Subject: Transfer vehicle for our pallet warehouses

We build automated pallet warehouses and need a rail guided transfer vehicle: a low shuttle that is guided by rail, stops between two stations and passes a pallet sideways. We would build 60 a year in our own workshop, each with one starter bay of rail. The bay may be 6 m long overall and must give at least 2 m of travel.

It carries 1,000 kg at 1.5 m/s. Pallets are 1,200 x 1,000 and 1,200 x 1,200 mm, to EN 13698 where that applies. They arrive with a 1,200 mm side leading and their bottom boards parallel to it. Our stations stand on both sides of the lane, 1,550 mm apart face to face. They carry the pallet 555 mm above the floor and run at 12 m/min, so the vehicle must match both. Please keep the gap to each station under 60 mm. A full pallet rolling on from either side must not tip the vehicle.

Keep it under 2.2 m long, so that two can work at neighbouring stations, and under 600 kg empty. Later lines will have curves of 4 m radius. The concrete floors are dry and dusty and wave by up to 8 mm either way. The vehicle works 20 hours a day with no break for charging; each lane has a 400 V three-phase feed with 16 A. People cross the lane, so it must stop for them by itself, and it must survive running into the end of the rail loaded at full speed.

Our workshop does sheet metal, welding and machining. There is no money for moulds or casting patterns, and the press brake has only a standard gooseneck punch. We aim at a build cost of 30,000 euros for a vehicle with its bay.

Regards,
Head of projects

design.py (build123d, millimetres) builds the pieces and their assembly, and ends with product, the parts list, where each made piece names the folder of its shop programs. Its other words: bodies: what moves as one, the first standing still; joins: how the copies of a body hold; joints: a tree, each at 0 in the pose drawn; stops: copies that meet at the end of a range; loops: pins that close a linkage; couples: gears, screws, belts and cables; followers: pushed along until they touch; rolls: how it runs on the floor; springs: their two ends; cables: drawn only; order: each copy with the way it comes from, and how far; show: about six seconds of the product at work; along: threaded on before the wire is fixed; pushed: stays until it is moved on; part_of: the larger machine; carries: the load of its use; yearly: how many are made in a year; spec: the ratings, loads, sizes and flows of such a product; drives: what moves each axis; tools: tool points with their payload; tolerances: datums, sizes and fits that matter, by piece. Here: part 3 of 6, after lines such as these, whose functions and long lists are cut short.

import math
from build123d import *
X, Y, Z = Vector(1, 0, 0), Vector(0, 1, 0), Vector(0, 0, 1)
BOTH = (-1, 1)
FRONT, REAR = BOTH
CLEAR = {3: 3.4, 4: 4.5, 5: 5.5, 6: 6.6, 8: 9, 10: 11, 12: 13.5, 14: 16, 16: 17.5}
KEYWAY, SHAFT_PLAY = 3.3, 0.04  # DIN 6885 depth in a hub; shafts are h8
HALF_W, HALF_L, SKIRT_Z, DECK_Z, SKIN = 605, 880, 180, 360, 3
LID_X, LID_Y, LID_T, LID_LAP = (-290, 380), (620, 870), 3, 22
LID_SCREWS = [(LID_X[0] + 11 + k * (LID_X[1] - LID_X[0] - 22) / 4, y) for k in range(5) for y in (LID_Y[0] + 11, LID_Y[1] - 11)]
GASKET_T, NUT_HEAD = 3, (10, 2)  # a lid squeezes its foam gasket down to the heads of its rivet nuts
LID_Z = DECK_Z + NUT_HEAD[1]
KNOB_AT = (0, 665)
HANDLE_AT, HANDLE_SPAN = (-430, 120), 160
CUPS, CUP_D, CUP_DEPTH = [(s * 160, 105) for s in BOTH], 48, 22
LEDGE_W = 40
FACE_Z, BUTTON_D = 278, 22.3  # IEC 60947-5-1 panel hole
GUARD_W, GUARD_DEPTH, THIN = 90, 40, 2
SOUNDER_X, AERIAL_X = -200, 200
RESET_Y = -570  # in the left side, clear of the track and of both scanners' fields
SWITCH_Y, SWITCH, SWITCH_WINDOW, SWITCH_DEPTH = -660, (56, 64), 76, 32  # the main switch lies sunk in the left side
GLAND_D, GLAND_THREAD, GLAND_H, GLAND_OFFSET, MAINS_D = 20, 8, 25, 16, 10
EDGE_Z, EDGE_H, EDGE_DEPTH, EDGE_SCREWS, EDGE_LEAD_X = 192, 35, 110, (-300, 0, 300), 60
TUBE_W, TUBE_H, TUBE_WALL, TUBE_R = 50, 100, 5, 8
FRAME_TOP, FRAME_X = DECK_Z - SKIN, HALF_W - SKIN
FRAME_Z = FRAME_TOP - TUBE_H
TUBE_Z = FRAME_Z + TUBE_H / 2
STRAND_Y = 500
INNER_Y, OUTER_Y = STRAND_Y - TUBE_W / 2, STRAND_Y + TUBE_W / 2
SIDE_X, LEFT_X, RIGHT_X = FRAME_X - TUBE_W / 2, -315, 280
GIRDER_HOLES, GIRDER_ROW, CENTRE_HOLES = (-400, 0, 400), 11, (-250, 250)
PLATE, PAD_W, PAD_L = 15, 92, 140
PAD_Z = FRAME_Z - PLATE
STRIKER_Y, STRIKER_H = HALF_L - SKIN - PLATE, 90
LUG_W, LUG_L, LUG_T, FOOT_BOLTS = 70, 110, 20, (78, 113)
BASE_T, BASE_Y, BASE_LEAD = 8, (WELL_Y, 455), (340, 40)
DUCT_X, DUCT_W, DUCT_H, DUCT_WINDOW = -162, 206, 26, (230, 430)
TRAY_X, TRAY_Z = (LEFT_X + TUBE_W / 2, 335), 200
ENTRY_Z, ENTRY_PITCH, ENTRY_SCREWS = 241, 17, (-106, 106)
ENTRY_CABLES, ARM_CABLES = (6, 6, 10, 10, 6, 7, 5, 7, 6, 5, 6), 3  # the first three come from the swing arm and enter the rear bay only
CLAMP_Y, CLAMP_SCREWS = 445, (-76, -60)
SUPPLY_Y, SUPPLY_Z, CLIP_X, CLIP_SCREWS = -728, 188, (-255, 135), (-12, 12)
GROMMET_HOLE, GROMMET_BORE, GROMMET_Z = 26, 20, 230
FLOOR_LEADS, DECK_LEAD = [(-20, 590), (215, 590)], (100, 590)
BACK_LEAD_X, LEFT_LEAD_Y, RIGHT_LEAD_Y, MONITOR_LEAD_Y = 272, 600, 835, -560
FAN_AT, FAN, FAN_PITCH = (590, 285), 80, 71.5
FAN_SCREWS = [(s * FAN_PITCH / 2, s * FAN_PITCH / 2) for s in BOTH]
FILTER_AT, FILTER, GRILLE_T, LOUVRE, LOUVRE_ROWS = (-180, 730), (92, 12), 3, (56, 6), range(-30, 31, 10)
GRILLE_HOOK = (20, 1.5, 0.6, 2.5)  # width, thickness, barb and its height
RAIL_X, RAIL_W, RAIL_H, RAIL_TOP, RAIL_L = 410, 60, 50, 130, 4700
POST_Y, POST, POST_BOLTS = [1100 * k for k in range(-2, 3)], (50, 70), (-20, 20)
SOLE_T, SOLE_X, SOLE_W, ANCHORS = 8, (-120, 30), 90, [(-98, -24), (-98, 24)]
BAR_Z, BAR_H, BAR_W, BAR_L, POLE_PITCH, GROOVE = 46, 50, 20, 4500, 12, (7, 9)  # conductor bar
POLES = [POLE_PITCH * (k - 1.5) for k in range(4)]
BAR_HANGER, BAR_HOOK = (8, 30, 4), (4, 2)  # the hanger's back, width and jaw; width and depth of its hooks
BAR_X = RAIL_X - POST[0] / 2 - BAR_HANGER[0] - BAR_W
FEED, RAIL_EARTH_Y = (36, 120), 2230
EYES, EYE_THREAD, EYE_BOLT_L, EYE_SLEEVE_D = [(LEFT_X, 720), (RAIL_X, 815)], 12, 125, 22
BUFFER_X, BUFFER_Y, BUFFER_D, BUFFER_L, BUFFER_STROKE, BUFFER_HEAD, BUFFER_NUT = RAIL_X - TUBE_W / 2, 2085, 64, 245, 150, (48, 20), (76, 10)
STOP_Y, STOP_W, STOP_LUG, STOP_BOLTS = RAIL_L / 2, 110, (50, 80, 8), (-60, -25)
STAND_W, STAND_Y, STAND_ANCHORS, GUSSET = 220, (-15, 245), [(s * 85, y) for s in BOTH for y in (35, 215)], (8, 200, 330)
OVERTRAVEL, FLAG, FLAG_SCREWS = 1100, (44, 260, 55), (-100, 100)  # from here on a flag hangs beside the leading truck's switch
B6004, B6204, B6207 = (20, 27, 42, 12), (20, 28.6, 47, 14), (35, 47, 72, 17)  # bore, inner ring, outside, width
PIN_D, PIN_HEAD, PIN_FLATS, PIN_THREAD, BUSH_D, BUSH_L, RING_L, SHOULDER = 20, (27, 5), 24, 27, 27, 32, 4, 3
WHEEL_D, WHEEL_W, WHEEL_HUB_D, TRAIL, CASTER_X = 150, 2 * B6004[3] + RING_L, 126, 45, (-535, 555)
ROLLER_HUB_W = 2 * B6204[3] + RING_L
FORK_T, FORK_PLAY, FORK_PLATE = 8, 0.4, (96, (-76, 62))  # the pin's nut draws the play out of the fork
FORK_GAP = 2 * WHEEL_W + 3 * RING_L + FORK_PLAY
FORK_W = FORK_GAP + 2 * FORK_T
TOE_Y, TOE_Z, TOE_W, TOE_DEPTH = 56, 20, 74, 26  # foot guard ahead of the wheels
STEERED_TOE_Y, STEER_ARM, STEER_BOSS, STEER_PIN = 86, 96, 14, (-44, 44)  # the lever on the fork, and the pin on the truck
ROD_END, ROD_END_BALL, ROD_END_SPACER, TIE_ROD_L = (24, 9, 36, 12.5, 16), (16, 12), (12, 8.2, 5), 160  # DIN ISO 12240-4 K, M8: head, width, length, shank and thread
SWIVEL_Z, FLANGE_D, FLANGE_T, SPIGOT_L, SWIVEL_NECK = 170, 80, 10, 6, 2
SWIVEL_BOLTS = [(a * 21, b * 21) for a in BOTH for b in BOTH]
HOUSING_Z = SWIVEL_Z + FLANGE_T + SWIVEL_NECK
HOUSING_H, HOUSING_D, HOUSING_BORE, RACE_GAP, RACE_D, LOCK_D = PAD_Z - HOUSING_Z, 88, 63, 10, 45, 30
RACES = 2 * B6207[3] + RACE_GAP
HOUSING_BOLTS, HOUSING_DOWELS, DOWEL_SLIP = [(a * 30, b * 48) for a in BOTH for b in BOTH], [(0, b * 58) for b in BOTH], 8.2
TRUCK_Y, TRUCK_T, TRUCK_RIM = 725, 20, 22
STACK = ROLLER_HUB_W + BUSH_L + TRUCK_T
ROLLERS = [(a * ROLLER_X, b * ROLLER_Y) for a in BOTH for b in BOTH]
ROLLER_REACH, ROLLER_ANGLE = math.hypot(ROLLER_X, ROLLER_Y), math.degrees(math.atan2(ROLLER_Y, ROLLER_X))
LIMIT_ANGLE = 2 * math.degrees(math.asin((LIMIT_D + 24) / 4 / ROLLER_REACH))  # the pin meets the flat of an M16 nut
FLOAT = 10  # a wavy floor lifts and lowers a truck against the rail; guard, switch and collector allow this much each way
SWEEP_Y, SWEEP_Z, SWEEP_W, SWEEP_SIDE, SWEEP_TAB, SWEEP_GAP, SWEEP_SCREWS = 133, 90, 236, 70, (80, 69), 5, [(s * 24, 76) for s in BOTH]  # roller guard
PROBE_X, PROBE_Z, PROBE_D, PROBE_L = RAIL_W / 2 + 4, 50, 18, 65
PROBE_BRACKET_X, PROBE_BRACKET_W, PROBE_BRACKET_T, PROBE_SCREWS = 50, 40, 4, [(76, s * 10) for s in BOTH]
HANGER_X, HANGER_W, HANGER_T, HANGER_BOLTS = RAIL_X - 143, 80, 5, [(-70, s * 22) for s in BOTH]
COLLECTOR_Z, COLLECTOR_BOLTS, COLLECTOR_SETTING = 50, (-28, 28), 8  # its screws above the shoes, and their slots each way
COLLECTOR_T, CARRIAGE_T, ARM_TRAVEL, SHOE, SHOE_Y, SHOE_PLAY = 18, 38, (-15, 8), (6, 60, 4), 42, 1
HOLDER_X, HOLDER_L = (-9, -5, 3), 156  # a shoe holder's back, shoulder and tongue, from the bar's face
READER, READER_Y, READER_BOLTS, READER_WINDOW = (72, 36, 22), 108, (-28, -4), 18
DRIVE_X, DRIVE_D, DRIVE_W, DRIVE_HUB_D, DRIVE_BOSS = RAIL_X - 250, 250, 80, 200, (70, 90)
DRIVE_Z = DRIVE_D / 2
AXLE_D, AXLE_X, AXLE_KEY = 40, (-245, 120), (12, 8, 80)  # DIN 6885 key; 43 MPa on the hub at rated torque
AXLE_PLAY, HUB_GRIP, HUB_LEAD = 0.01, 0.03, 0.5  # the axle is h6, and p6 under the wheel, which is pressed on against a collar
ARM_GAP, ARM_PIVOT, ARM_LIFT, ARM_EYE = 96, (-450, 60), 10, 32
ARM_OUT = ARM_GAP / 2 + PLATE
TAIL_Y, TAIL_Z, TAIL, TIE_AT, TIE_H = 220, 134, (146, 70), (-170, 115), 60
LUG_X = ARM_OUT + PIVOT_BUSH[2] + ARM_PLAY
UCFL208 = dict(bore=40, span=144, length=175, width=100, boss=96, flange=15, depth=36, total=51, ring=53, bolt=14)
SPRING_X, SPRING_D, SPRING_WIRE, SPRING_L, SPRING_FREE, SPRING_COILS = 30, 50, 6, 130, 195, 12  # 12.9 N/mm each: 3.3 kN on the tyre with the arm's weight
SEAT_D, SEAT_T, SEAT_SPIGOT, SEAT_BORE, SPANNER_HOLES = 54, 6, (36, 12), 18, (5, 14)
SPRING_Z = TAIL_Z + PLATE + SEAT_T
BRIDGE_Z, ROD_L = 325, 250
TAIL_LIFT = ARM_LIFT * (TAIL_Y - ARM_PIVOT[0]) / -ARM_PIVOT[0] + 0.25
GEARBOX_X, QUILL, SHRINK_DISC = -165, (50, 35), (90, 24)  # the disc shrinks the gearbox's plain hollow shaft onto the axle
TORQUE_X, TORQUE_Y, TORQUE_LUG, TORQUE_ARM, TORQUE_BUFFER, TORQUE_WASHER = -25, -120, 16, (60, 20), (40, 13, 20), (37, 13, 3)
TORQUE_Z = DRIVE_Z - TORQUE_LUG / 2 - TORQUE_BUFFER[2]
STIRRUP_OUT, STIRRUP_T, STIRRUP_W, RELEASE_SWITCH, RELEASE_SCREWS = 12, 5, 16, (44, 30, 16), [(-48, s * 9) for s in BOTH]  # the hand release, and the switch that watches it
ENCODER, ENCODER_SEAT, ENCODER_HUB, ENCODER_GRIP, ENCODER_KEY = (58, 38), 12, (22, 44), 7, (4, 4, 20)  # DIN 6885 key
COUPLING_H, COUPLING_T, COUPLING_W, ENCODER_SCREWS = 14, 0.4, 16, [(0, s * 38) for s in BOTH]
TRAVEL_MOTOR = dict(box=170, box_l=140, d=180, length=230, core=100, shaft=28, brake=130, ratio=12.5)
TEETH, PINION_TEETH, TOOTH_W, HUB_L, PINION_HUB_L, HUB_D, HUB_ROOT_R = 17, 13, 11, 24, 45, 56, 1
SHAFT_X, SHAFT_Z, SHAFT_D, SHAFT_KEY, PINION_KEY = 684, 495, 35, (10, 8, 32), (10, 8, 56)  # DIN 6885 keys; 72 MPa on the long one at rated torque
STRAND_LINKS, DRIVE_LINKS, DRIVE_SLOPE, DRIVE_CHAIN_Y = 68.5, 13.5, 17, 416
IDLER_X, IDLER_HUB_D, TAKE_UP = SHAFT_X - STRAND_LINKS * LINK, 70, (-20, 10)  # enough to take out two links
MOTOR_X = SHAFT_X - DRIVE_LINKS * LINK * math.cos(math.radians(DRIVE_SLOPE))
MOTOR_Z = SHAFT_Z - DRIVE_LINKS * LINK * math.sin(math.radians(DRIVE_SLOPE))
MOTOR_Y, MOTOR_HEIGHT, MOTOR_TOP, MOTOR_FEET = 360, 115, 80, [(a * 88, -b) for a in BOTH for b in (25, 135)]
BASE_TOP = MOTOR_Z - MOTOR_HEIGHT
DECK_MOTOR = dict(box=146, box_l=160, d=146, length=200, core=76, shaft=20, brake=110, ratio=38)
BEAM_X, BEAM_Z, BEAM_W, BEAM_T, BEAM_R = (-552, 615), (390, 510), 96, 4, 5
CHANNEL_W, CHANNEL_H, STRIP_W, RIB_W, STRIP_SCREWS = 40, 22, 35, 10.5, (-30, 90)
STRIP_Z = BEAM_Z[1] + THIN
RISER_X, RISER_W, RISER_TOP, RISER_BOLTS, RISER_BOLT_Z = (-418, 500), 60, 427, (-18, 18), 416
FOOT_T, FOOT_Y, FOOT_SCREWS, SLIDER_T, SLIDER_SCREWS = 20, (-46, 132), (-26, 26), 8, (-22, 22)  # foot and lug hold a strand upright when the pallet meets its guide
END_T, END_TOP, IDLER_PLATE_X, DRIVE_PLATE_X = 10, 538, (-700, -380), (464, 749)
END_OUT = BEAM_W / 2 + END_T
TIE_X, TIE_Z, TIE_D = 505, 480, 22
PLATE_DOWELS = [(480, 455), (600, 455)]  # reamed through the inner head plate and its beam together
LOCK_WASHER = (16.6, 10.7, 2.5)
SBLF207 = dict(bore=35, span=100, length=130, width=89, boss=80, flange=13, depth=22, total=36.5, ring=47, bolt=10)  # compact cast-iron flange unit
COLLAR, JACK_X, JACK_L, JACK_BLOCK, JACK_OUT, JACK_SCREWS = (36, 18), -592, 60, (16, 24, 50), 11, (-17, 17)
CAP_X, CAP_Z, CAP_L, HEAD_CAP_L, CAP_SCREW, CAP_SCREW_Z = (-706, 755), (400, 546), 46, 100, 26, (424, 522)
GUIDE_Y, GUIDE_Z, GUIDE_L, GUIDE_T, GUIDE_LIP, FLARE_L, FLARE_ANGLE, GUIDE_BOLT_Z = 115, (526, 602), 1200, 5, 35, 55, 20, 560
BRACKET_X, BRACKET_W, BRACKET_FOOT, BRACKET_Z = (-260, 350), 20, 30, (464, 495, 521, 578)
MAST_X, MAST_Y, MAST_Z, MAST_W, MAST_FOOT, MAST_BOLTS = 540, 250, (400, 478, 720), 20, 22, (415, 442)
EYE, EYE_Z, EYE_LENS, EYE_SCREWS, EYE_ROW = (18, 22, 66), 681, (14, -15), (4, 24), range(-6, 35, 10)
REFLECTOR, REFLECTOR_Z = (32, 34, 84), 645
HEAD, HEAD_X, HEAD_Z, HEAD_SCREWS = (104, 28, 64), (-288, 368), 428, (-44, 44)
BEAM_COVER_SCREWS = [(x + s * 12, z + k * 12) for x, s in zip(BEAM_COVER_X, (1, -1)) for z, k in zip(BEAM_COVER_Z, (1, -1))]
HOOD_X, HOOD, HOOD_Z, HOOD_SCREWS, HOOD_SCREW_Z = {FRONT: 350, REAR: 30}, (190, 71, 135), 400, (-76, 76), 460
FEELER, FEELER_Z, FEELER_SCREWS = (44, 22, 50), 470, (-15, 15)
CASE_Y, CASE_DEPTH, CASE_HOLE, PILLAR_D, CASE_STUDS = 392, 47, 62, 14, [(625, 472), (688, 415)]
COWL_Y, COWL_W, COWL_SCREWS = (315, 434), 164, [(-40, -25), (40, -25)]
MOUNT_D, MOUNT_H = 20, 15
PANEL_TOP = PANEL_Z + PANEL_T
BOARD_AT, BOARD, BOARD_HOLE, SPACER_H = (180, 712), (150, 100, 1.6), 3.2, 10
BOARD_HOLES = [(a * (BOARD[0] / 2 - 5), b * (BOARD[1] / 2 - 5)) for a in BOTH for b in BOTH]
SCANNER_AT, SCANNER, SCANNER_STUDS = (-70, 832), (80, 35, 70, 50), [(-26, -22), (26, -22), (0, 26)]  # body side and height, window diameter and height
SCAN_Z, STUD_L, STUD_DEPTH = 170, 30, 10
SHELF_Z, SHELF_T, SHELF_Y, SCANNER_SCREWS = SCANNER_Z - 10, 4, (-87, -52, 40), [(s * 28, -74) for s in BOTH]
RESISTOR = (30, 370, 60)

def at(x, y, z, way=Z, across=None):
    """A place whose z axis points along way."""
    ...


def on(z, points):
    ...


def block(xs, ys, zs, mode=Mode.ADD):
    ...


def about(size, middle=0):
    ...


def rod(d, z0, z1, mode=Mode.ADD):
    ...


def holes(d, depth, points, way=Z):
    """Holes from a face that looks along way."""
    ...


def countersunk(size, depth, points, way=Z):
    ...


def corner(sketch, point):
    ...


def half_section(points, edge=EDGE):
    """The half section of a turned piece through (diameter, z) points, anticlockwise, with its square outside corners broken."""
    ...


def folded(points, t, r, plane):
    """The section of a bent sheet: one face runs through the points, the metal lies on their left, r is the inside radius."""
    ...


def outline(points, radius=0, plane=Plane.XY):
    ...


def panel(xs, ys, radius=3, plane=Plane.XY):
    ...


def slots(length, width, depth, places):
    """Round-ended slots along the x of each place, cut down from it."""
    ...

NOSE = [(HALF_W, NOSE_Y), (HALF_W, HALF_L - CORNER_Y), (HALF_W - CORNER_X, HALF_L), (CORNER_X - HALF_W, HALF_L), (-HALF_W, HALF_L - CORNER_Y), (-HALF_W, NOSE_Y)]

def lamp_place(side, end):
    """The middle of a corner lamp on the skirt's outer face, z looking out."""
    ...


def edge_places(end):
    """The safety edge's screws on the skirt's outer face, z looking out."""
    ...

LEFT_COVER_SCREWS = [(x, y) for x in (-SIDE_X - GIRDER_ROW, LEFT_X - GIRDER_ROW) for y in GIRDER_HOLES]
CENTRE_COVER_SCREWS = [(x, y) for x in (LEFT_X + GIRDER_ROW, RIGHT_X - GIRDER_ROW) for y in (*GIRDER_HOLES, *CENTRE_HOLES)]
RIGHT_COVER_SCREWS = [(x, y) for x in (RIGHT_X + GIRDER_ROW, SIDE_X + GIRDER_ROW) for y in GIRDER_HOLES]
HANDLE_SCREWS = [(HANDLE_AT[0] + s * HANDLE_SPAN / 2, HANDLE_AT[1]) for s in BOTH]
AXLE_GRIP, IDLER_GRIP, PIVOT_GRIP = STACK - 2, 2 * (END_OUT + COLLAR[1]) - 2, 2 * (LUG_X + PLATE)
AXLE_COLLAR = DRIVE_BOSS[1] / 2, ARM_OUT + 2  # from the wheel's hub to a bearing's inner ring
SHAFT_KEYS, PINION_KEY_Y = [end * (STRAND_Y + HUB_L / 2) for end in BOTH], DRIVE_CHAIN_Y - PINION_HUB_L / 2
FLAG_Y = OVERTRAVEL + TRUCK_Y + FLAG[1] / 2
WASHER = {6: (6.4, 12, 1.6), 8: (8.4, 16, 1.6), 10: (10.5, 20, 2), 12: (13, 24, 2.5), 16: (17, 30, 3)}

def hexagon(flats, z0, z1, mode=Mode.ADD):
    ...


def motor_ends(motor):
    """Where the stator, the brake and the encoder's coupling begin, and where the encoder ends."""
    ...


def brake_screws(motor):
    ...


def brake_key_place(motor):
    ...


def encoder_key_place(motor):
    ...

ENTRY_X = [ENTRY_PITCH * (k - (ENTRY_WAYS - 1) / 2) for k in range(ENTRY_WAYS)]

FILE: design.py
def cable_entry(blanks):
    with BuildPart() as entry:
        extrude(panel((ENTRY_SCREWS[0] - 7, ENTRY_SCREWS[1] + 7), about(30), 4), 8)
        for x, d in list(zip(ENTRY_X, ENTRY_CABLES))[blanks:]:
            holes(d, 8, [(x, 0, 8)])
        holes(CLEAR[4], 8, [(x, 0, 8) for x in ENTRY_SCREWS])
    return entry.part


def make_cable_clamp():
    with BuildPart() as clamp:
        block((ENTRY_X[0] - 10, ENTRY_X[2] + 9), about(14), (0, 18))
        for x, d in zip(ENTRY_X, ENTRY_CABLES[:ARM_CABLES]):
            holes(d, 14, [(x, 7, ENTRY_Z - FRAME_Z + DUCT_H - THIN)], Y)
        holes(4, 14, [(x, 0, 0) for x in CLAMP_SCREWS], -Z)
    return clamp.part


def make_supply_clip():
    with BuildPart() as clip:
        block(about(14), about(36), (-20, 0))
        holes(MAINS_D, 14, [(7, 0, SUPPLY_Z - TRAY_Z)], X)
        holes(4, 12, [(0, y, 0) for y in CLIP_SCREWS])
    return clip.part


def make_fan():
    with BuildPart() as fan:
        extrude(panel(about(FAN), about(FAN), 4), 25)
        rod(FAN - 6, 0, 25, Mode.SUBTRACT)
        rod(32, 3, 22)
        with Locations((0, 0, 11)), PolarLocations(24, 7):
            Box(22, 15, 1.5, rotation=(35, 0, 0))
        block(about(FAN - 2), about(5), (19, 22))
        block(about(5), about(FAN - 2), (19, 22))
        holes(CLEAR[4], 25, on(25, FAN_SCREWS))
    return fan.part


def make_air_filter():
    """The frame stays on the tray and holds the mat."""
    (side, t), (wide, _, barb, high) = FILTER, GRILLE_HOOK
    with BuildPart() as frame:
        extrude(panel(about(side), about(side), 5), t)
        rod(FAN, 0, t, Mode.SUBTRACT)
        for s in BOTH:
            block(about(wide + 1), (s * (side / 2 - barb - 0.4), s * side / 2), (0, high), Mode.SUBTRACT)
        holes(4, t - 2, on(0, FAN_SCREWS), -Z)
    return frame.part


def make_filter_grille():
    """Snaps over the frame by two hooks, and comes off from outside to change the mat."""
    (side, t), (wide, thick, barb, high) = FILTER, GRILLE_HOOK
    inner = side / 2 + 0.1
    hook = [(inner, 0.3), (inner + thick, 0.3), (inner + thick, t + GRILLE_T), (inner - 1, t + GRILLE_T), (inner - 1, t), (inner, t), (inner, high), (side / 2 - barb, high)]
    with BuildPart() as grille:
        extrude(panel(about(side), about(side), 5, Plane.XY.offset(t)), GRILLE_T)
        for s in BOTH:
            extrude(outline([(s * y, z) for y, z in hook], plane=Plane.YZ), wide / 2, both=True)
        slots(*LOUVRE, GRILLE_T, [at(0, y, t + GRILLE_T) for y in LOUVRE_ROWS])
    return grille.part


def make_scanner():
    side, high, _, _ = SCANNER
    with BuildPart() as scanner:
        extrude(panel(about(side), about(side), 10), high)
        holes(5, STUD_DEPTH + 2, on(0, SCANNER_STUDS), -Z)
    return scanner.part


def make_scanner_window():
    _, high, d, rise = SCANNER
    with BuildPart() as window:
        revolve(half_section([(0, high), (d - 12, high), (d, high + rise), (0, high + rise)], 0), Axis.Z)
    return window.part


def make_safety_edge():
    """Follows the nose round both cut corners."""
    back = NOSE[1:-1]
    face = [(x, y + EDGE_DEPTH) for x, y in back]
    with BuildPart() as edge:
        with BuildSketch(Plane.XY.offset(SKIRT_Z)) as plan:
            Polygon(*face, *back[::-1], align=None)
            fillet([corner(plan, p) for p in face], 30)
        extrude(amount=EDGE_H)
        with Locations(*edge_places(REAR)):
            rod(5, 0, 10, Mode.SUBTRACT)
    return edge.part


def make_cover_grip():
    d = CUP_D - 0.2
    with BuildPart() as cup:
        revolve(half_section([(0, -CUP_DEPTH), (d, -CUP_DEPTH), (d, -SKIN - 4), (CUP_D + 1, -SKIN), (d, -SKIN), (d, 0), (d + 10, 0), (d + 7, 1.5), (d - 12, 1.5), (d - 12, 0),
                              (d - 3, -2), (d - 3, 1.5 - CUP_DEPTH), (0, 1.5 - CUP_DEPTH)], 0), Axis.Z)
    return cup.part


def make_knob():
    with BuildPart() as knob:
        revolve(half_section([(0, 0), (20, 0), (16, 10), (38, 16), (38, 24), (30, 28), (0, 28)], 0), Axis.Z)
        holes(6, 12, [(0, 0, 0)], -Z)
    return knob.part


def make_handle():
    w = HANDLE_SPAN / 2 + 7
    with BuildPart() as handle:
        extrude(folded([(w, 0), (w, 36), (-w, 36), (-w, 0)], 14, 6, Plane.XZ), 9, both=True)
        holes(6, 12, [(x, 0, 0) for x in about(HANDLE_SPAN)], -Z)
    return handle.part


def make_lifting_eye():
    with BuildPart() as eye:
        rod(EYE_THREAD, -EYE_BOLT_L, 0)
        rod(34, 0, 10)
        with Locations(at(0, 0, 28, Y)):
            Torus(21.5, 6.5)
    return eye.part


def make_rubber_mount():
    with BuildPart() as mount:
        rod(MOUNT_D, 0, MOUNT_H)
        holes(6, 7, [(0, 0, MOUNT_H)])
        holes(6, 7, [(0, 0, 0)], -Z)
    return mount.part


def make_board_spacer():
    with BuildPart() as spacer:
        hexagon(5.5, 0, SPACER_H)
        rod(3, -5, 0)
        holes(3, 7, [(0, 0, SPACER_H)])
    return spacer.part


def make_resistor():
    thick, long, high = RESISTOR
    with BuildPart() as resistor:
        extrude(panel(about(long), about(high), 3), thick)
        block(about(420), about(30), (0, 3))
        holes(CLEAR[5], 3, [(x, 0, 3) for x in about(GIRDER_HOLES[2])])
    return resistor.part


PISTON_D, PISTON_L, PLUNGER_D, GLAND_L = 40, 20, 20, 25
BUFFER_Z = BUFFER_HEAD[1] + BUFFER_STROKE  # from the face of the head to the cylinder


def make_buffer():  # its return spring and oil ways are not drawn
    with BuildPart() as buffer:
        revolve(half_section([(PLUNGER_D + 0.1, BUFFER_Z), (BUFFER_D, BUFFER_Z), (BUFFER_D, BUFFER_Z + BUFFER_L), (0, BUFFER_Z + BUFFER_L), (0, BUFFER_Z + GLAND_L),
                              (PLUNGER_D + 0.1, BUFFER_Z + GLAND_L)]), Axis.Z)
        rod(PISTON_D + 0.1, BUFFER_Z + GLAND_L, BUFFER_Z + GLAND_L + PISTON_L + BUFFER_STROKE + 2, Mode.SUBTRACT)
    return buffer.part


def make_buffer_rod():
    with BuildPart() as plunger:
        rod(BUFFER_HEAD[0], 0, BUFFER_HEAD[1])
        rod(PLUNGER_D, 0, BUFFER_Z + GLAND_L)
        rod(PISTON_D, BUFFER_Z + GLAND_L, BUFFER_Z + GLAND_L + PISTON_L)
    return plunger.part


def anchor(d, plate):  # its length in the floor is left off
    with BuildPart() as screw:
        rod(d, -plate, 0)
        rod(d + 14, 0, 2.5)
        hexagon(d + 5, 2.5, d - 1)
    return screw.part


def make_conductor_bar():
    hook, deep = BAR_HOOK
    with BuildPart() as bar:
        block((0, BAR_W), about(BAR_L), about(BAR_H))
        for z in POLES:
            block((0, GROOVE[1] - 2), about(BAR_L), about(GROOVE[0], z), Mode.SUBTRACT)
            block((0, GROOVE[1]), about(BAR_L - 40), about(GROOVE[0], z), Mode.SUBTRACT)
        for s in BOTH:
            block((BAR_W - 2 * hook, BAR_W - hook), about(BAR_L), (s * (BAR_H / 2 - deep), s * BAR_H / 2), Mode.SUBTRACT)
        block((-FEED[0], 0), (BAR_L / 2 - FEED[1], BAR_L / 2), about(BAR_H))  # end feed, with a gland for the building's cable
        with Locations(at(-FEED[0] / 2, BAR_L / 2 - FEED[1], 0, -Y)):
            rod(28, 0, 24)
    return bar.part


def make_bar_hanger():
    """An insulating clip whose hooks grip the bar's edges; its screw lies sunk behind the bar, 11 of solid PVC from the copper."""
    (back, w, jaw), (hook, deep), h = BAR_HANGER, BAR_HOOK, BAR_H / 2
    half = [(back, h + jaw), (-2 * hook, h + jaw), (-2 * hook, h - deep), (-hook, h - deep), (-hook, h), (0, h)]
    with BuildPart() as hanger:
        extrude(outline(half + [(x, -z) for x, z in half[::-1]], plane=Plane.XZ), w / 2, both=True)
        countersunk(5, back, [(0, 0, 0)], -X)
    return hanger.part


def collector_slide(play, length, mode=Mode.ADD):
    block((6 + play, 14 - play), about(28 - 2 * play), about(length, COLLECTOR_Z), mode)
    block((10, COLLECTOR_T + play), about(14 - 2 * play), about(length, COLLECTOR_Z), mode)


def make_collector():
    with BuildPart() as collector:
        block((0, COLLECTOR_T), about(HANGER_W), about(90, COLLECTOR_Z))
        collector_slide(0, 40 + 2 * FLOAT, Mode.SUBTRACT)
        holes(6, 14, [(0, y, COLLECTOR_Z) for y in COLLECTOR_BOLTS], -X)
    return collector.part


def collector_stem(play, back, forth, mode=Mode.ADD):
    face = COLLECTOR_T + CARRIAGE_T
    block((face - 20 + back, face - 16 + forth), about(24 - 2 * play), about(38 - 2 * play), mode)
    block((face - 16, face - ARM_TRAVEL[0] + 1), about(16 - 2 * play), about(30 - 2 * play), mode)


def make_collector_carriage():
    """Floats in height."""
    with BuildPart() as carriage:
        block((COLLECTOR_T + 0.2, COLLECTOR_T + CARRIAGE_T), about(48), (3 - BAR_H / 2, COLLECTOR_Z + 20))
        collector_slide(0.2, 40)
        collector_stem(0, *ARM_TRAVEL, Mode.SUBTRACT)
    return carriage.part


def make_collector_arms():  # the arms of all poles as one, without the spring that presses them toward the bar
    root, reach = COLLECTOR_T + CARRIAGE_T - ARM_TRAVEL[0] + 1, BAR_X - HANGER_X + HOLDER_X[0]
    with BuildPart() as arms:
        block((root, root + 6), about(48), about(BAR_H))
        collector_stem(0.2, 0, 0)
        for z in POLES:
            block((root, reach), about(24), about(9, z))
    return arms.part


def make_carbon_shoe():
    """A leading and a trailing contact on one back."""
    deep, long, thick = SHOE
    with BuildPart() as shoe:
        block((-deep, -2), about(2 * SHOE_Y), about(thick))
        for s in BOTH:
            block((-deep, GROOVE[1] - 2), about(long, s * SHOE_Y), about(thick))
    return shoe.part


def make_shoe_holder():
    """Sheathes a shoe as far as 3 inside the bar's groove, so that nothing live lies outside the bar."""
    (back, shoulder, tongue), (deep, long, thick) = HOLDER_X, SHOE
    with BuildPart() as holder:
        block((back, shoulder), about(HOLDER_L), about(POLE_PITCH - SHOE_PLAY))
        block((shoulder, tongue), about(HOLDER_L), about(GROOVE[0] - SHOE_PLAY))
        block((-deep, tongue), about(2 * SHOE_Y + long), about(thick), Mode.SUBTRACT)
    return holder.part


def slug(d, length):
    with BuildPart() as piece:
        rod(d, 0, length)
    return piece.part


def bar(xs, ys, zs):
    with BuildPart() as piece:
        block(xs, ys, zs)
    return piece.part


def make_photo_eye():
    (w, thick, high), (lens, y) = EYE, EYE_LENS
    with BuildPart() as eye:
        extrude(panel(about(w), about(high), 3), thick)
        with Locations((0, y)):
            rod(lens, thick, thick + 2)
        holes(CLEAR[3], thick, [(0, v, thick) for v in EYE_SCREWS])
    return eye.part


def make_reflector():
    w, thick, high = REFLECTOR
    with BuildPart() as reflector:
        extrude(panel(about(w), about(thick), 3), high)
        block(about(MAST_W + 0.4), (-MAST_W / 2, MAST_W / 2 + 0.4), (0, MAST_Z[2] - REFLECTOR_Z + 1), Mode.SUBTRACT)
        holes(CLEAR[3], thick / 2, [(0, -thick / 2, EYE_Z + z - REFLECTOR_Z) for z in EYE_SCREWS], -Y)
    return reflector.part


# ---- Where every copy lies; a fastener's z points the way it comes from ----

def up(place, *heights):
    return [place * Pos(0, 0, z) for z in heights]


def outward(x, y, z, end):
    """Upright, with its y toward that end of the vehicle."""
    return Pos(x, end * y, z) * Rot(0, 0, 90 - 90 * end)


def key_places(shaft, d, middles):
    return [shaft * at(d / 2 - 5, 0, z, X, Z) for z in middles]


FORKS = [Pos(x, end * STRAND_Y, SWIVEL_Z) for x in CASTER_X for end in BOTH]
TRUCKS = [Pos(RAIL_X, end * TRUCK_Y, SWIVEL_Z) for end in BOTH]
CASTERS, STEERED = FORKS[:2], FORKS[2:]
TIE_PINS = [pin for end, truck, fork in zip(BOTH, TRUCKS, STEERED) for pin in (truck * Pos(STEER_PIN[0], -end * STEER_PIN[1]), fork * Pos(-STEER_ARM, 0))]
BALLS = [pin * Pos(0, 0, ROD_END_SPACER[2] + ROD_END_BALL[1] / 2) for pin in TIE_PINS]
ROD_ENDS = [at(*ball.position, Z, BALLS[k ^ 1].position - ball.position) for k, ball in enumerate(BALLS)]  # each looks at the other of its rod
TIE_SPAN = (BALLS[1].position - BALLS[0].position).length
PROBES = [at(RAIL_X + PROBE_X, end * TRUCK_Y, PROBE_Z, X) for end in BOTH]
READER_PLACE = Pos(RAIL_X, TRUCK_Y + READER_Y, SWIVEL_Z + SKIN)
SWEEPS = [outward(RAIL_X, TRUCK_Y, 0, end) for end in BOTH]
SWIVELS = FORKS + [truck * Rot(0, 0, 90) for truck in TRUCKS]
HOUSINGS = [swivel * Pos(0, 0, HOUSING_Z - SWIVEL_Z) for swivel in SWIVELS]
# The steered wheels' pins have their nuts outward, away from the rail
WHEEL_PINS = [fork * at(side * FORK_W / 2, -trail, WHEEL_D / 2 - SWIVEL_Z, -side * X) for forks, side, trail in ((CASTERS, 1, TRAIL), (STEERED, -1, 0)) for fork in forks]
ROLLER_PINS = [truck * Pos(x, y, -STACK) * Rot(0, 0, math.copysign(ROLLER_ANGLE - LIMIT_ANGLE / 2, y)) for truck in TRUCKS for x, y in ROLLERS]
IDLER_PINS = [at(IDLER_X, end * (STRAND_Y + END_OUT + COLLAR[1]), SHAFT_Z, -end * Y, -Z) for end in BOTH]
PIVOT_PIN = at(DRIVE_X - LUG_X - PLATE, *ARM_PIVOT, X)
WHEELS = [pin * Pos(0, 0, (FORK_W + s * (WHEEL_W + RING_L)) / 2) for pin in WHEEL_PINS for s in BOTH]
GUIDE_ROLLERS = [pin * Pos(0, 0, ROLLER_HUB_W / 2) for pin in ROLLER_PINS]
IDLERS = [pin * Pos(0, 0, END_OUT + COLLAR[1]) for pin in IDLER_PINS]
WHEEL_BEARINGS = [place for hub in WHEELS for place in up(hub, -WHEEL_W / 2, RING_L / 2)]
HUB_BEARINGS = [place for hub in GUIDE_ROLLERS + IDLERS for place in up(hub, -ROLLER_HUB_W / 2, RING_L / 2)]
SWIVEL_BEARINGS = [place for housing in HOUSINGS for place in up(housing, 0, B6207[3] + RACE_GAP)]
PIN_ENDS = [pin * Pos(0, 0, grip) for pins, grip in ((WHEEL_PINS, FORK_W), (ROLLER_PINS, STACK), (IDLER_PINS, IDLER_GRIP + 2)) for pin in pins]
AXLE = at(DRIVE_X, 0, DRIVE_Z, X)
TRAVEL_UNIT = AXLE * Pos(0, 0, GEARBOX_X)
TORQUE_PLACE = Pos(DRIVE_X + GEARBOX_X + TORQUE_X, TORQUE_Y, TORQUE_Z)
TORQUE_TOP = 2 * TORQUE_BUFFER[2] + TORQUE_LUG
AXLE_BEARINGS = [at(DRIVE_X + s * ARM_OUT, 0, DRIVE_Z, s * X, s * Y) for s in BOTH]
SPRINGS = [Pos(DRIVE_X + s * SPRING_X, TAIL_Y) for s in BOTH]
SHAFT = at(SHAFT_X, 0, SHAFT_Z, Y, Z)
DECK_UNIT, DECK_OUTPUT = (at(MOTOR_X, MOTOR_Y, MOTOR_Z, Y, across) for across in (-X, -Z))
SHAFT_BEARINGS = [at(SHAFT_X, end * (STRAND_Y - BEAM_W / 2), SHAFT_Z, end * Y, -end * X) for end in BOTH]
HEAD_SPROCKETS = [at(SHAFT_X, end * STRAND_Y, SHAFT_Z, end * Y, Z) for end in BOTH]
DRIVE_SPROCKETS = [at(SHAFT_X, DRIVE_CHAIN_Y, SHAFT_Z, -Y, Z), at(MOTOR_X, DRIVE_CHAIN_Y, MOTOR_Z, -Y, -Z)]
RISERS = [outward(x, STRAND_Y, DECK_Z, end) for end in BOTH for x in RISER_X]
FACES = [(end, s * end) for end in BOTH for s in BOTH]  # each strand's inner, then outer face, and the way it looks along y
JACKS = [at(JACK_X, end * STRAND_Y + s * END_OUT, SHAFT_Z, s * Y) for end, s in FACES]
CAPS = [Pos(x, end * STRAND_Y, CAP_Z[0]) * Rot(0, 0, 180 * (x < 0)) for end in BOTH for x in CAP_X]

MASTS = [outward(s * MAST_X, STRAND_Y, 0, end) for end in BOTH for s in BOTH]
HEADS = [at(x, -STRAND_Y - BEAM_W / 2, HEAD_Z, -Y) for x in HEAD_X]
FEELERS = [at(HOOD_X[end], end * (STRAND_Y - BEAM_W / 2), FEELER_Z, -end * Y) for end in BOTH]
HOODS = [at(HOOD_X[end], end * (STRAND_Y - BEAM_W / 2 - HOOD[1]), HOOD_Z, end * Y, -end * X) for end in BOTH]
PHOTO_EYES = [at(s * MAST_X, STRAND_Y + MAST_Y, EYE_Z, -Y) for s in BOTH]
LAMPS = [lamp_place(side, end) for end in BOTH for side in BOTH]
FITTINGS = [at(x, end * HALF_L, FACE_Z, end * Y, Z) for x, end in ((0, FRONT), (0, REAR), (SOUNDER_X, REAR), (AERIAL_X, REAR))] + [at(-HALF_W, RESET_Y, FACE_Z, -X, Z)]
SWITCH_WELL = at(SWITCH_DEPTH - FRAME_X, SWITCH_Y, FACE_Z, -X)
SWITCH_PLACE = SWITCH_WELL * at(0, 0, 0, -Z)
SHELVES = [outward(*SCANNER_AT, 0, end) for end in BOTH]
CLIPS = [Pos(x, SUPPLY_Y, TRAY_Z) for x in CLIP_X]
ENTRIES = [at(DUCT_X, end * (OUTER_Y + THIN), ENTRY_Z, end * Y) for end in BOTH]
FAN_PLACE = at(TRAY_X[1] - THIN, *FAN_AT, -X, Z)
COLLECTOR = Pos(HANGER_X, -TRUCK_Y, BAR_Z)
STANDS = [outward(BUFFER_X, STOP_Y, 0, end) for end in BOTH]
BUFFERS = [at(BUFFER_X, end * BUFFER_Y, TUBE_Z, end * Y) for end in BOTH]
FLOOR_SEALS = {(k, end): at(x, end * y, TRAY_Z, -Z) for k, (x, y) in enumerate(FLOOR_LEADS) for end in BOTH}
LEFT_SEALS = {end: at(TRAY_X[0], end * LEFT_LEAD_Y, GROMMET_Z, -X, -Z) for end in BOTH}
MOTORS = [(TRAVEL_UNIT, TRAVEL_MOTOR), (DECK_UNIT, DECK_MOTOR)]
COUPLINGS = [unit * at(0, 0, motor_ends(motor)[2], -Z) for unit, motor in MOTORS]
ENCODER_HUBS = [coupling * Pos(0, 0, 2) for coupling in COUPLINGS]
RELEASE_PLACE = TRAVEL_UNIT * Pos(0, 0, motor_ends(TRAVEL_MOTOR)[2])
RESISTOR_PLACE = at(LEFT_X - TUBE_W / 2, GIRDER_HOLES[0] / 2, TUBE_Z, -X)
BOARD_POSTS = [Pos(BOARD_AT[0] + x, BOARD_AT[1] + y, PANEL_TOP) for x, y in BOARD_HOLES]

PLACES = {
    "Guide rail": [Pos(RAIL_X, 0, RAIL_TOP - RAIL_H / 2)],
    "Rail post": [Pos(RAIL_X, y, SOLE_T) for y in POST_Y],
    "Rail sole": [Pos(RAIL_X, y) for y in POST_Y],
    "Rail screw": [at(RAIL_X, y + k, 0, -Z) for y in POST_Y for k in POST_BOLTS],
    "Floor anchor": [Pos(RAIL_X + x, y + k, SOLE_T) for y in POST_Y for x, k in ANCHORS],
    "Conductor bar": [Pos(BAR_X, 0, BAR_Z)],
    "Conductor": [Pos(BAR_X + GROOVE[1], 0, BAR_Z + z) for z in POLES],
    "Rail earth screw": [Pos(RAIL_X, RAIL_EARTH_Y, RAIL_TOP)],
    "Bar hanger": [Pos(BAR_X + BAR_W, y, BAR_Z) for y in POST_Y],
    "Conductor screw": [at(BAR_X + BAR_W, y, BAR_Z, -X) for y in POST_Y],
    "Code tape": [Pos(RAIL_X, 0, RAIL_TOP)],
    "Overtravel flag": [Pos(RAIL_X, end * FLAG_Y, RAIL_TOP - RAIL_H) for end in BOTH],
    "Flag screw": [at(RAIL_X, end * FLAG_Y + k, RAIL_TOP - RAIL_H - SKIN, -Z) for end in BOTH for k in FLAG_SCREWS],
    "Stop base": STANDS,
    "Stop block": [stand * at(0, 0, 0, -Y) for stand in STANDS],
    "Stop gusset": [stand * at(s * (STOP_W / 2 - GUSSET[0]), PLATE, PLATE, X) for stand in STANDS for s in BOTH],
    "Stop lug": [outward(RAIL_X, STOP_Y, RAIL_TOP, end) for end in BOTH],
    "Stop anchor": [stand * Pos(x, y, PLATE) for stand in STANDS for x, y in STAND_ANCHORS],
    "Stop screw": [Pos(RAIL_X, end * (STOP_Y + k), RAIL_TOP + STOP_LUG[2]) for end in BOTH for k in STOP_BOLTS],
    "Buffer": BUFFERS,
    "Buffer rod": BUFFERS,
    "Buffer nut": [stand * at(0, y, TUBE_Z, way) for stand in STANDS for y, way in ((0, -Y), (PLATE, Y))],

    "Cross member": [Pos(0, end * STRAND_Y, TUBE_Z) for end in BOTH],
    "Girder": [Pos(x, 0, TUBE_Z) * Rot(0, 0, 90 if x < 0 else -90) for x in (-SIDE_X, LEFT_X, RIGHT_X, SIDE_X)],
    "Nose girder": [Pos(LEFT_X, end * OUTER_Y, TUBE_Z) * Rot(0, 0, 90 * end) for end in BOTH],
    "Truck girder": [Pos(RAIL_X, end * OUTER_Y, TUBE_Z) * Rot(0, 0, 90 * end) for end in BOTH],
    "Eye sleeve": [Pos(x, end * y, FRAME_Z) for end in BOTH for x, y in EYES],
    "Striker": [at(BUFFER_X, end * y, FRAME_Z + STRIKER_H / 2, end * Y) for y in (STRIKER_Y, HALF_L) for end in BOTH],
    "Caster pad": [swivel * Pos(0, 0, PAD_Z - SWIVEL_Z) for swivel in SWIVELS[:4]],
    "Truck pad": [swivel * Pos(0, 0, PAD_Z - SWIVEL_Z) for swivel in SWIVELS[4:]],
    "Deck lug": [riser * Pos(0, 0, -SKIN - LUG_T) for riser in RISERS],
    "Pivot lug": [at(DRIVE_X + x, 0, 0, X) for x in (-LUG_X - PLATE, LUG_X)],
    "Spring bridge": [Pos(0, TAIL_Y, BRIDGE_Z)],
    "Motor base": [Pos(0, 0, BASE_TOP - BASE_T)],
    "Cable duct": [Pos(DUCT_X, 0, FRAME_Z - DUCT_H) * Rot(0, 0, 90)],
    "Front tray": [Pos(0, 0, TRAY_Z)],
    "Rear tray": [Pos(0, 0, TRAY_Z)],
    "Front skirt": [Pos()],
    "Rear skirt": [Pos()],
    "Switch well": [SWITCH_WELL],
    "Nose top": [at(0, 0, DECK_Z - SKIN / 2, end * Z) for end in BOTH],
    "Cover ledge": [Pos(0, end * (INNER_Y - LEDGE_W / 2), FRAME_TOP - SKIN) for end in BOTH],
    "Lid gasket": [at(0, 0, DECK_Z + GASKET_T / 2, end * Z) for end in BOTH],
    "Bay lid": [at(0, 0, LID_Z + LID_T / 2, end * Z) for end in BOTH],
    "Lid rivet nut": [Pos(x, end * y, DECK_Z) for end in BOTH for x, y in LID_SCREWS],
    "Rivet nut M5": [hood * at(x, HOOD_SCREW_Z - HOOD_Z, HOOD[1], -Z) for hood in HOODS for x in HOOD_SCREWS]
    + [shelf * at(x, y, TRAY_Z, -Z) for shelf in SHELVES for x, y in SCANNER_SCREWS],
    "Lid screw": [Pos(x, end * y, LID_Z + LID_T) for end in BOTH for x, y in LID_SCREWS],
    "Lid knob": [Pos(KNOB_AT[0], end * KNOB_AT[1], LID_Z + LID_T) for end in BOTH],
    "Handle": [Pos(*HANDLE_AT, DECK_Z)],
    "Grip screw": [at(KNOB_AT[0], end * KNOB_AT[1], LID_Z, -Z) for end in BOTH] + [at(x, y, FRAME_TOP, -Z) for x, y in HANDLE_SCREWS],
    "Side panel": [at(x, 0, 0, X) for x in (-HALF_W, FRAME_X)],
    "Left cover": [Pos(0, 0, FRAME_TOP)],
    "Centre cover": [Pos(0, 0, FRAME_TOP)],
    "Cover grip": [Pos(x, y, DECK_Z) for x, y in CUPS],
    "Right cover": [Pos(0, 0, FRAME_TOP)],
    "Cover screw": [Pos(x, y, DECK_Z) for x, y in LEFT_COVER_SCREWS + CENTRE_COVER_SCREWS + RIGHT_COVER_SCREWS]
    + [at(s * HALF_W, y, TUBE_Z, s * X) for s in BOTH for y in GIRDER_HOLES],
    "Lifting eye": [at(x, end * y, DECK_Z, Z, Vector(x, end * y)) for end in BOTH for x, y in EYES],
    "Eye nut": [at(x, end * y, FRAME_Z, -Z) for end in BOTH for x, y in EYES],

    "Fork plate": CASTERS,
    "Steered plate": STEERED,
    **{name: [fork * at(x, -trail, WHEEL_D / 2 - SWIVEL_Z, X) for fork in forks for x in (-FORK_W / 2, FORK_GAP / 2)]
       for name, forks, trail in (("Fork cheek", CASTERS, TRAIL), ("Steered cheek", STEERED, 0))},
    "Foot guard": [fork * Pos(0, TOE_Y, TOE_Z - SWIVEL_Z) for fork in CASTERS] + [fork * outward(0, STEERED_TOE_Y, TOE_Z - SWIVEL_Z, end) for fork in STEERED for end in BOTH],
    "Tie rod": [eye * at((TIE_SPAN + TIE_ROD_L) / 2, 0, 0, X) for eye in ROD_ENDS[::2]],
    "Tie rod nut": [eye * at(ROD_END[2], 0, 0, X) for eye in ROD_ENDS],
    "Rod end": ROD_ENDS,
    "Rod end ball": BALLS,
    "Rod end spacer": TIE_PINS,
    "Rod end screw": [ball * Pos(0, 0, ROD_END_BALL[1] / 2) for ball in BALLS[::2]],
    "Lever screw": [pin * at(0, 0, -FORK_T, -Z) for pin in TIE_PINS[1::2]],
    "Lever nut": [ball * Pos(0, 0, ROD_END_BALL[1] / 2) for ball in BALLS[1::2]],
    "Fork screw": [fork * at(x, y, -FORK_T, -Z) for fork in FORKS for x, y in SWIVEL_BOLTS],
    "Wheel hub": WHEELS,
    "Wheel tyre": WHEELS,
    "Roller hub": GUIDE_ROLLERS,
    "Roller tyre": GUIDE_ROLLERS,
    "Wheel bearing inner ring": WHEEL_BEARINGS,
    "Wheel bearing outer ring": WHEEL_BEARINGS,
    "Hub bearing inner ring": HUB_BEARINGS,
    "Hub bearing outer ring": HUB_BEARINGS,
    "Spacer bush": [hub * Pos(0, 0, ROLLER_HUB_W / 2) for hub in GUIDE_ROLLERS] + [place for hub in IDLERS for place in up(hub, -BEAM_W / 2, ROLLER_HUB_W / 2)],
    "Spacer ring": [hub * Pos(0, 0, -RING_L / 2) for hub in WHEELS + GUIDE_ROLLERS + IDLERS]
    + [pin * Pos(0, 0, (FORK_W - RING_L) / 2 + k * (WHEEL_W + RING_L)) for pin in WHEEL_PINS for k in (-1, 0, 1)],
    "Axle pin": WHEEL_PINS + ROLLER_PINS,
    "Pin washer": PIN_ENDS,
    "Pin nut": [place * Pos(0, 0, WASHER[16][2]) for place in PIN_ENDS] + up(PIVOT_PIN, PIVOT_GRIP),
    "Swivel housing": HOUSINGS,
    "Swivel bearing inner ring": SWIVEL_BEARINGS,
    "Swivel bearing outer ring": SWIVEL_BEARINGS,
    "Race spacer": [housing * Pos(0, 0, B6207[3]) for housing in HOUSINGS],
    "Swivel pin": SWIVELS,
    "Swivel lock nut": [housing * Pos(0, 0, RACES) for housing in HOUSINGS],
    "Housing screw": [housing * at(x, y, HOUSING_H - FLANGE_T, -Z) for housing in HOUSINGS for x, y in HOUSING_BOLTS],
    "Housing dowel": [housing * at(x, y, HOUSING_H + 12, -Z) for housing in HOUSINGS for x, y in HOUSING_DOWELS],
    "Truck plate": TRUCKS,
    "Truck screw": [truck * at(x, y, -TRUCK_T, -Z) for truck in TRUCKS for x, y in SWIVEL_BOLTS],
    "Limit pin": [Pos(RAIL_X + ROLLER_REACH, end * TRUCK_Y, PAD_Z) for end in BOTH],
    "Roller guard": [sweep * at(0, SWEEP_Y, 0, -Y) for sweep in SWEEPS],
    "Roller guard screw": [sweep * Pos(x, y, SWIVEL_Z + SKIN) for sweep in SWEEPS for x, y in SWEEP_SCREWS],
    "Switch bracket": [Pos(RAIL_X, end * TRUCK_Y) for end in BOTH],
    "Switch bracket screw": [truck * at(x, y, -TRUCK_T - PROBE_BRACKET_T, -Z) for truck in TRUCKS for x, y in PROBE_SCREWS],
    "Overtravel switch": PROBES,
    "Switch nut": [probe * at(0, 0, PROBE_BRACKET_X - PROBE_X + z, way) for probe in PROBES for z, way in ((PROBE_BRACKET_T, Z), (0, -Z))],
    "Collector bracket": [Pos(0, -TRUCK_Y)],
    "Hanger bolt": [TRUCKS[0] * Pos(x, y, HANGER_T) for x, y in HANGER_BOLTS],
    "Current collector": [COLLECTOR],
    "Collector arms": [COLLECTOR],
    "Collector carriage": [COLLECTOR],
    **{name: [COLLECTOR * Pos(BAR_X - HANGER_X, 0, z) for z in POLES] for name in ("Carbon shoe", "Shoe holder")},
    "Collector washer": [COLLECTOR * at(-HANGER_T, y, COLLECTOR_Z, -X) for y in COLLECTOR_BOLTS],
    "Collector screw": [COLLECTOR * at(-HANGER_T - WASHER[6][2], y, COLLECTOR_Z, -X) for y in COLLECTOR_BOLTS],
    "Supply clip": CLIPS,
    "Clip screw": [clip * Pos(0, y, THIN) for clip in CLIPS for y in CLIP_SCREWS],
    "Code reader": [READER_PLACE],
    "Reader screw": [READER_PLACE * Pos(x, 0, READER[2]) for x in READER_BOLTS],

    "Arm cheek": [at(DRIVE_X + x, 0, 0, X) for x in (-ARM_OUT, ARM_GAP / 2)],
    "Arm tie": [at(DRIVE_X, *TIE_AT, -Y)],
    "Arm tail": [Pos(DRIVE_X, TAIL_Y, TAIL_Z)],
    "Pivot bush": [at(DRIVE_X + s * ARM_OUT, *ARM_PIVOT, s * X) for s in BOTH],
    "Pivot pin": [PIVOT_PIN],
    "Spring seat": [spring * Pos(0, 0, SPRING_Z) for spring in SPRINGS],
    "Preload spring": [spring * Pos(0, 0, SPRING_Z) for spring in SPRINGS],
    "Spring adjuster": [spring * at(0, 0, SPRING_Z + SPRING_L, -Z) for spring in SPRINGS],
    "Spring rod": [spring * Pos(0, 0, BRIDGE_Z + PLATE) for spring in SPRINGS],
    "Rod lock nut": [spring * place for place in (at(0, 0, BRIDGE_Z, -Z), Pos(0, 0, SPRING_Z + SPRING_L + SEAT_T)) for spring in SPRINGS],
    "Rod stop nut": [spring * place for place in (Pos(0, 0, SPRING_Z + SEAT_SPIGOT[1] + TAIL_LIFT), at(0, 0, TAIL_Z - TAIL_LIFT, -Z)) for spring in SPRINGS],
    "Drive hub": [AXLE],
    "Drive tyre": [AXLE],
    "Drive axle": [AXLE],
    "Axle key": key_places(AXLE, AXLE_D + HUB_GRIP, [0]),
    "Axle spacer": [at(DRIVE_X - AXLE_COLLAR[0], 0, DRIVE_Z, -X)],
    "Axle bearing housing": AXLE_BEARINGS,
    "Axle bearing inner ring": AXLE_BEARINGS,
    "Axle bearing bolt": [unit * Pos(x, 0, UCFL208["flange"]) for unit in AXLE_BEARINGS for x in about(UCFL208["span"])],
    "Bearing set screw": [place * at(0, (unit["bore"] - play) / 2 + 6, unit["total"] - 6, Y)
                          for unit, play, places in ((UCFL208, AXLE_PLAY, AXLE_BEARINGS), (SBLF207, SHAFT_PLAY, SHAFT_BEARINGS)) for place in places],
    "Shrink disc": [TRAVEL_UNIT * Pos(0, 0, QUILL[1] - SHRINK_DISC[1] - 2)],
    "Torque arm": [TORQUE_PLACE],
    "Torque buffer": up(TORQUE_PLACE, 0, TORQUE_BUFFER[2] + TORQUE_LUG),
    "Torque washer": up(TORQUE_PLACE, TORQUE_TOP),
    "Torque arm screw": up(TORQUE_PLACE, TORQUE_TOP + TORQUE_WASHER[2]),
    "Torque arm nut": [TORQUE_PLACE * at(0, 0, -TORQUE_ARM[1], -Z)],
    **{f"Travel {part}": [TRAVEL_UNIT] for part in ("gearbox", "gearbox output", "motor stator", "motor rotor", "brake", "brake disc", "encoder")},
    "Release switch": [RELEASE_PLACE],
    "Release switch screw": [RELEASE_PLACE * at(x, y, -RELEASE_SWITCH[2], -Z) for x, y in RELEASE_SCREWS],

    "Near beam": [Pos(0, -STRAND_Y)],
    "Far beam": [Pos(0, STRAND_Y)],
    "Beam cover": [at(0, -STRAND_Y - BEAM_W / 2, 0, -Y)],
    "Beam cover screw": [at(x, -STRAND_Y - BEAM_W / 2 - THIN, z, -Y) for x, z in BEAM_COVER_SCREWS],
    "Strip channel": [Pos(0, end * STRAND_Y, BEAM_Z[1]) for end in BOTH],
    "Wear strip": [Pos(0, end * STRAND_Y, STRIP_Z) for end in BOTH],
    "Strip screw": [at(x, end * STRAND_Y, BEAM_Z[1] - BEAM_T, -Z) for end in BOTH for x in STRIP_SCREWS],
    "Riser": [riser * Pos(0, 0, FOOT_T) for riser in RISERS],
    "Riser foot": RISERS,
    "Riser screw": [riser * at(0, y, 0, -Z) for riser in RISERS for y in FOOT_SCREWS],
    "Foot washer": [riser * Pos(0, y, FOOT_T) for riser in RISERS for y in FOOT_BOLTS],
    "Foot bolt": [riser * Pos(0, y, FOOT_T + WASHER[10][2]) for riser in RISERS for y in FOOT_BOLTS],
    "Return slider": [riser * Pos(0, 0, RISER_TOP - DECK_Z) for riser in RISERS],
    "Slider sleeve": [riser * Pos(0, y, RISER_TOP - DECK_Z) for riser in RISERS for y in SLIDER_SCREWS],
    "Slider washer": [riser * Pos(0, y, RISER_TOP - DECK_Z + SLIDER_T) for riser in RISERS for y in SLIDER_SCREWS],
    "Slider screw": [riser * Pos(0, y, RISER_TOP - DECK_Z + SLIDER_T + WASHER[6][2]) for riser in RISERS for y in SLIDER_SCREWS],
    "Beam tie": [at(s * TIE_X, end * STRAND_Y + BEAM_T - BEAM_W / 2, TIE_Z, Y) for end in BOTH for s in BOTH],
    **{name: [at(0, end * STRAND_Y + s * (END_OUT - END_T / 2), 0, -Y) for end, s in FACES] for name in ("Idler plate", "Head plate")},
    "Plate bolt": [at(x, end * STRAND_Y + s * END_OUT, z, s * Y) for end, s in FACES for side, riser in zip(BOTH, RISER_X)
                   for x, z in [*((riser + k, RISER_BOLT_Z) for k in RISER_BOLTS), (side * TIE_X, TIE_Z)] if s != end or z != TIE_Z],
    "Tie bolt": [at(side * TIE_X, end * (STRAND_Y + END_OUT + BRACKET_FOOT), TIE_Z, end * Y) for end in BOTH for side in BOTH],
    "Plate dowel": [at(x, end * (STRAND_Y - END_OUT), z, end * Y) for end in BOTH for x, z in PLATE_DOWELS],
    "Idler sprocket": IDLERS,
    "Idler pin": IDLER_PINS,
    "Take-up collar": [at(IDLER_X, end * STRAND_Y + s * END_OUT, SHAFT_Z, s * Y) for end, s in FACES],
    "Take-up block": JACKS,
    "Take-up block screw": [jack * Pos(JACK_BLOCK[0] / 2, y, JACK_BLOCK[1]) for jack in JACKS for y in JACK_SCREWS],
    "Jack bolt": [jack * at(IDLER_X + COLLAR[0] / 2 + JACK_L - JACK_X, 0, JACK_OUT, X) for jack in JACKS],
    "Jack nut": [jack * at(JACK_BLOCK[0], 0, JACK_OUT, X) for jack in JACKS],
    "Cross shaft": [SHAFT],
    "Shaft key": key_places(SHAFT, SHAFT_D - SHAFT_PLAY, SHAFT_KEYS),
    "Pinion key": key_places(SHAFT, SHAFT_D - SHAFT_PLAY, [PINION_KEY_Y]) + key_places(DECK_OUTPUT, SHAFT_D - SHAFT_PLAY, [PINION_KEY_Y - MOTOR_Y]),
    "Shaft bearing housing": SHAFT_BEARINGS,
    "Shaft bearing inner ring": SHAFT_BEARINGS,
    "Lock washer": [unit * Pos(x, 0, SBLF207["flange"]) for unit in SHAFT_BEARINGS for x in about(SBLF207["span"])],
    "Shaft bearing bolt": [unit * Pos(x, 0, SBLF207["flange"] + LOCK_WASHER[2]) for unit in SHAFT_BEARINGS for x in about(SBLF207["span"])],
    "Head sprocket": HEAD_SPROCKETS,
    "Drive sprocket": DRIVE_SPROCKETS,
    "Sprocket set screw": [hub * at((SHAFT_PLAY - SHAFT_D) / 2 - 10, 0, (TOOTH_W + HUB_L) / 2, -X) for hub in HEAD_SPROCKETS + DRIVE_SPROCKETS],
    "Carrying chain": [at(SHAFT_X, end * STRAND_Y, SHAFT_Z, -Y) for end in BOTH],
    "Drive chain": [at(SHAFT_X, DRIVE_CHAIN_Y, SHAFT_Z, -Y) * Rot(0, 0, DRIVE_SLOPE)],
    **{f"Conveyor {part}": [DECK_UNIT] for part in ("gearbox", "motor stator", "motor rotor", "brake", "brake disc", "encoder")},
    "Conveyor gearbox output": [DECK_OUTPUT],
    "Brake screw": [unit * at(x, y, motor_ends(motor)[2], -Z) for unit, motor in MOTORS for x, y in brake_screws(motor)],
    "Brake key": [unit * brake_key_place(motor) for unit, motor in MOTORS],
    "Encoder key": [unit * encoder_key_place(motor) for unit, motor in MOTORS],
    "Encoder coupling": COUPLINGS,
    "Encoder hub": ENCODER_HUBS,
    "Encoder set screw": [hub * at(ENCODER_SEAT / 2 + 4, 0, ENCODER_GRIP, X) for hub in ENCODER_HUBS],
    "Encoder screw": [coupling * Pos(x, y, COUPLING_T) for coupling in COUPLINGS for x, y in ENCODER_SCREWS],
    "Motor bolt": [Pos(MOTOR_X + x, MOTOR_Y + y, BASE_TOP + 18) for x, y in MOTOR_FEET],
    "Motor washer": [at(MOTOR_X + x, MOTOR_Y + y, BASE_TOP - BASE_T, -Z) for x, y in MOTOR_FEET],
    "Motor nut": [at(MOTOR_X + x, MOTOR_Y + y, BASE_TOP - BASE_T - WASHER[10][2], -Z) for x, y in MOTOR_FEET],
    "Chain guard": [at(0, CASE_Y, 0, Y, -X)],
    "Guard pillar": [at(x, CASE_Y + THIN, z, Y) for x, z in CASE_STUDS],
    "Guard screw": [at(x, CASE_Y, z, -Y) for x, z in CASE_STUDS],
    "Sprocket cowl": [at(MOTOR_X, MOTOR_Y, MOTOR_Z + MOTOR_TOP + THIN, -Z, -X)],
    "Cowl screw": [Pos(MOTOR_X + x, MOTOR_Y + y, MOTOR_Z + MOTOR_TOP + THIN) for x, y in COWL_SCREWS],
    "End cap": CAPS[::2],
    "Head cap": CAPS[1:2],
    "Far head cap": [CAPS[3] * at(0, 0, CAP_Z[1] - CAP_Z[0], -Z)],
    "Cap screw": [cap * at(-CAP_SCREW, s * (END_OUT + THIN), z - CAP_Z[0], s * Y) for cap in CAPS for s in BOTH for z in CAP_SCREW_Z],
    "Near guide": [at(0, -STRAND_Y - GUIDE_Y, 0, -Y)],
    "Far guide": [at(0, STRAND_Y + GUIDE_Y, 0, Y, -X)],
    "Guide bracket": [outward(x, STRAND_Y, 0, end) for end in BOTH for x in BRACKET_X],
    "Guide end bracket": [outward(s * TIE_X, STRAND_Y, 0, end) for end in BOTH for s in BOTH],
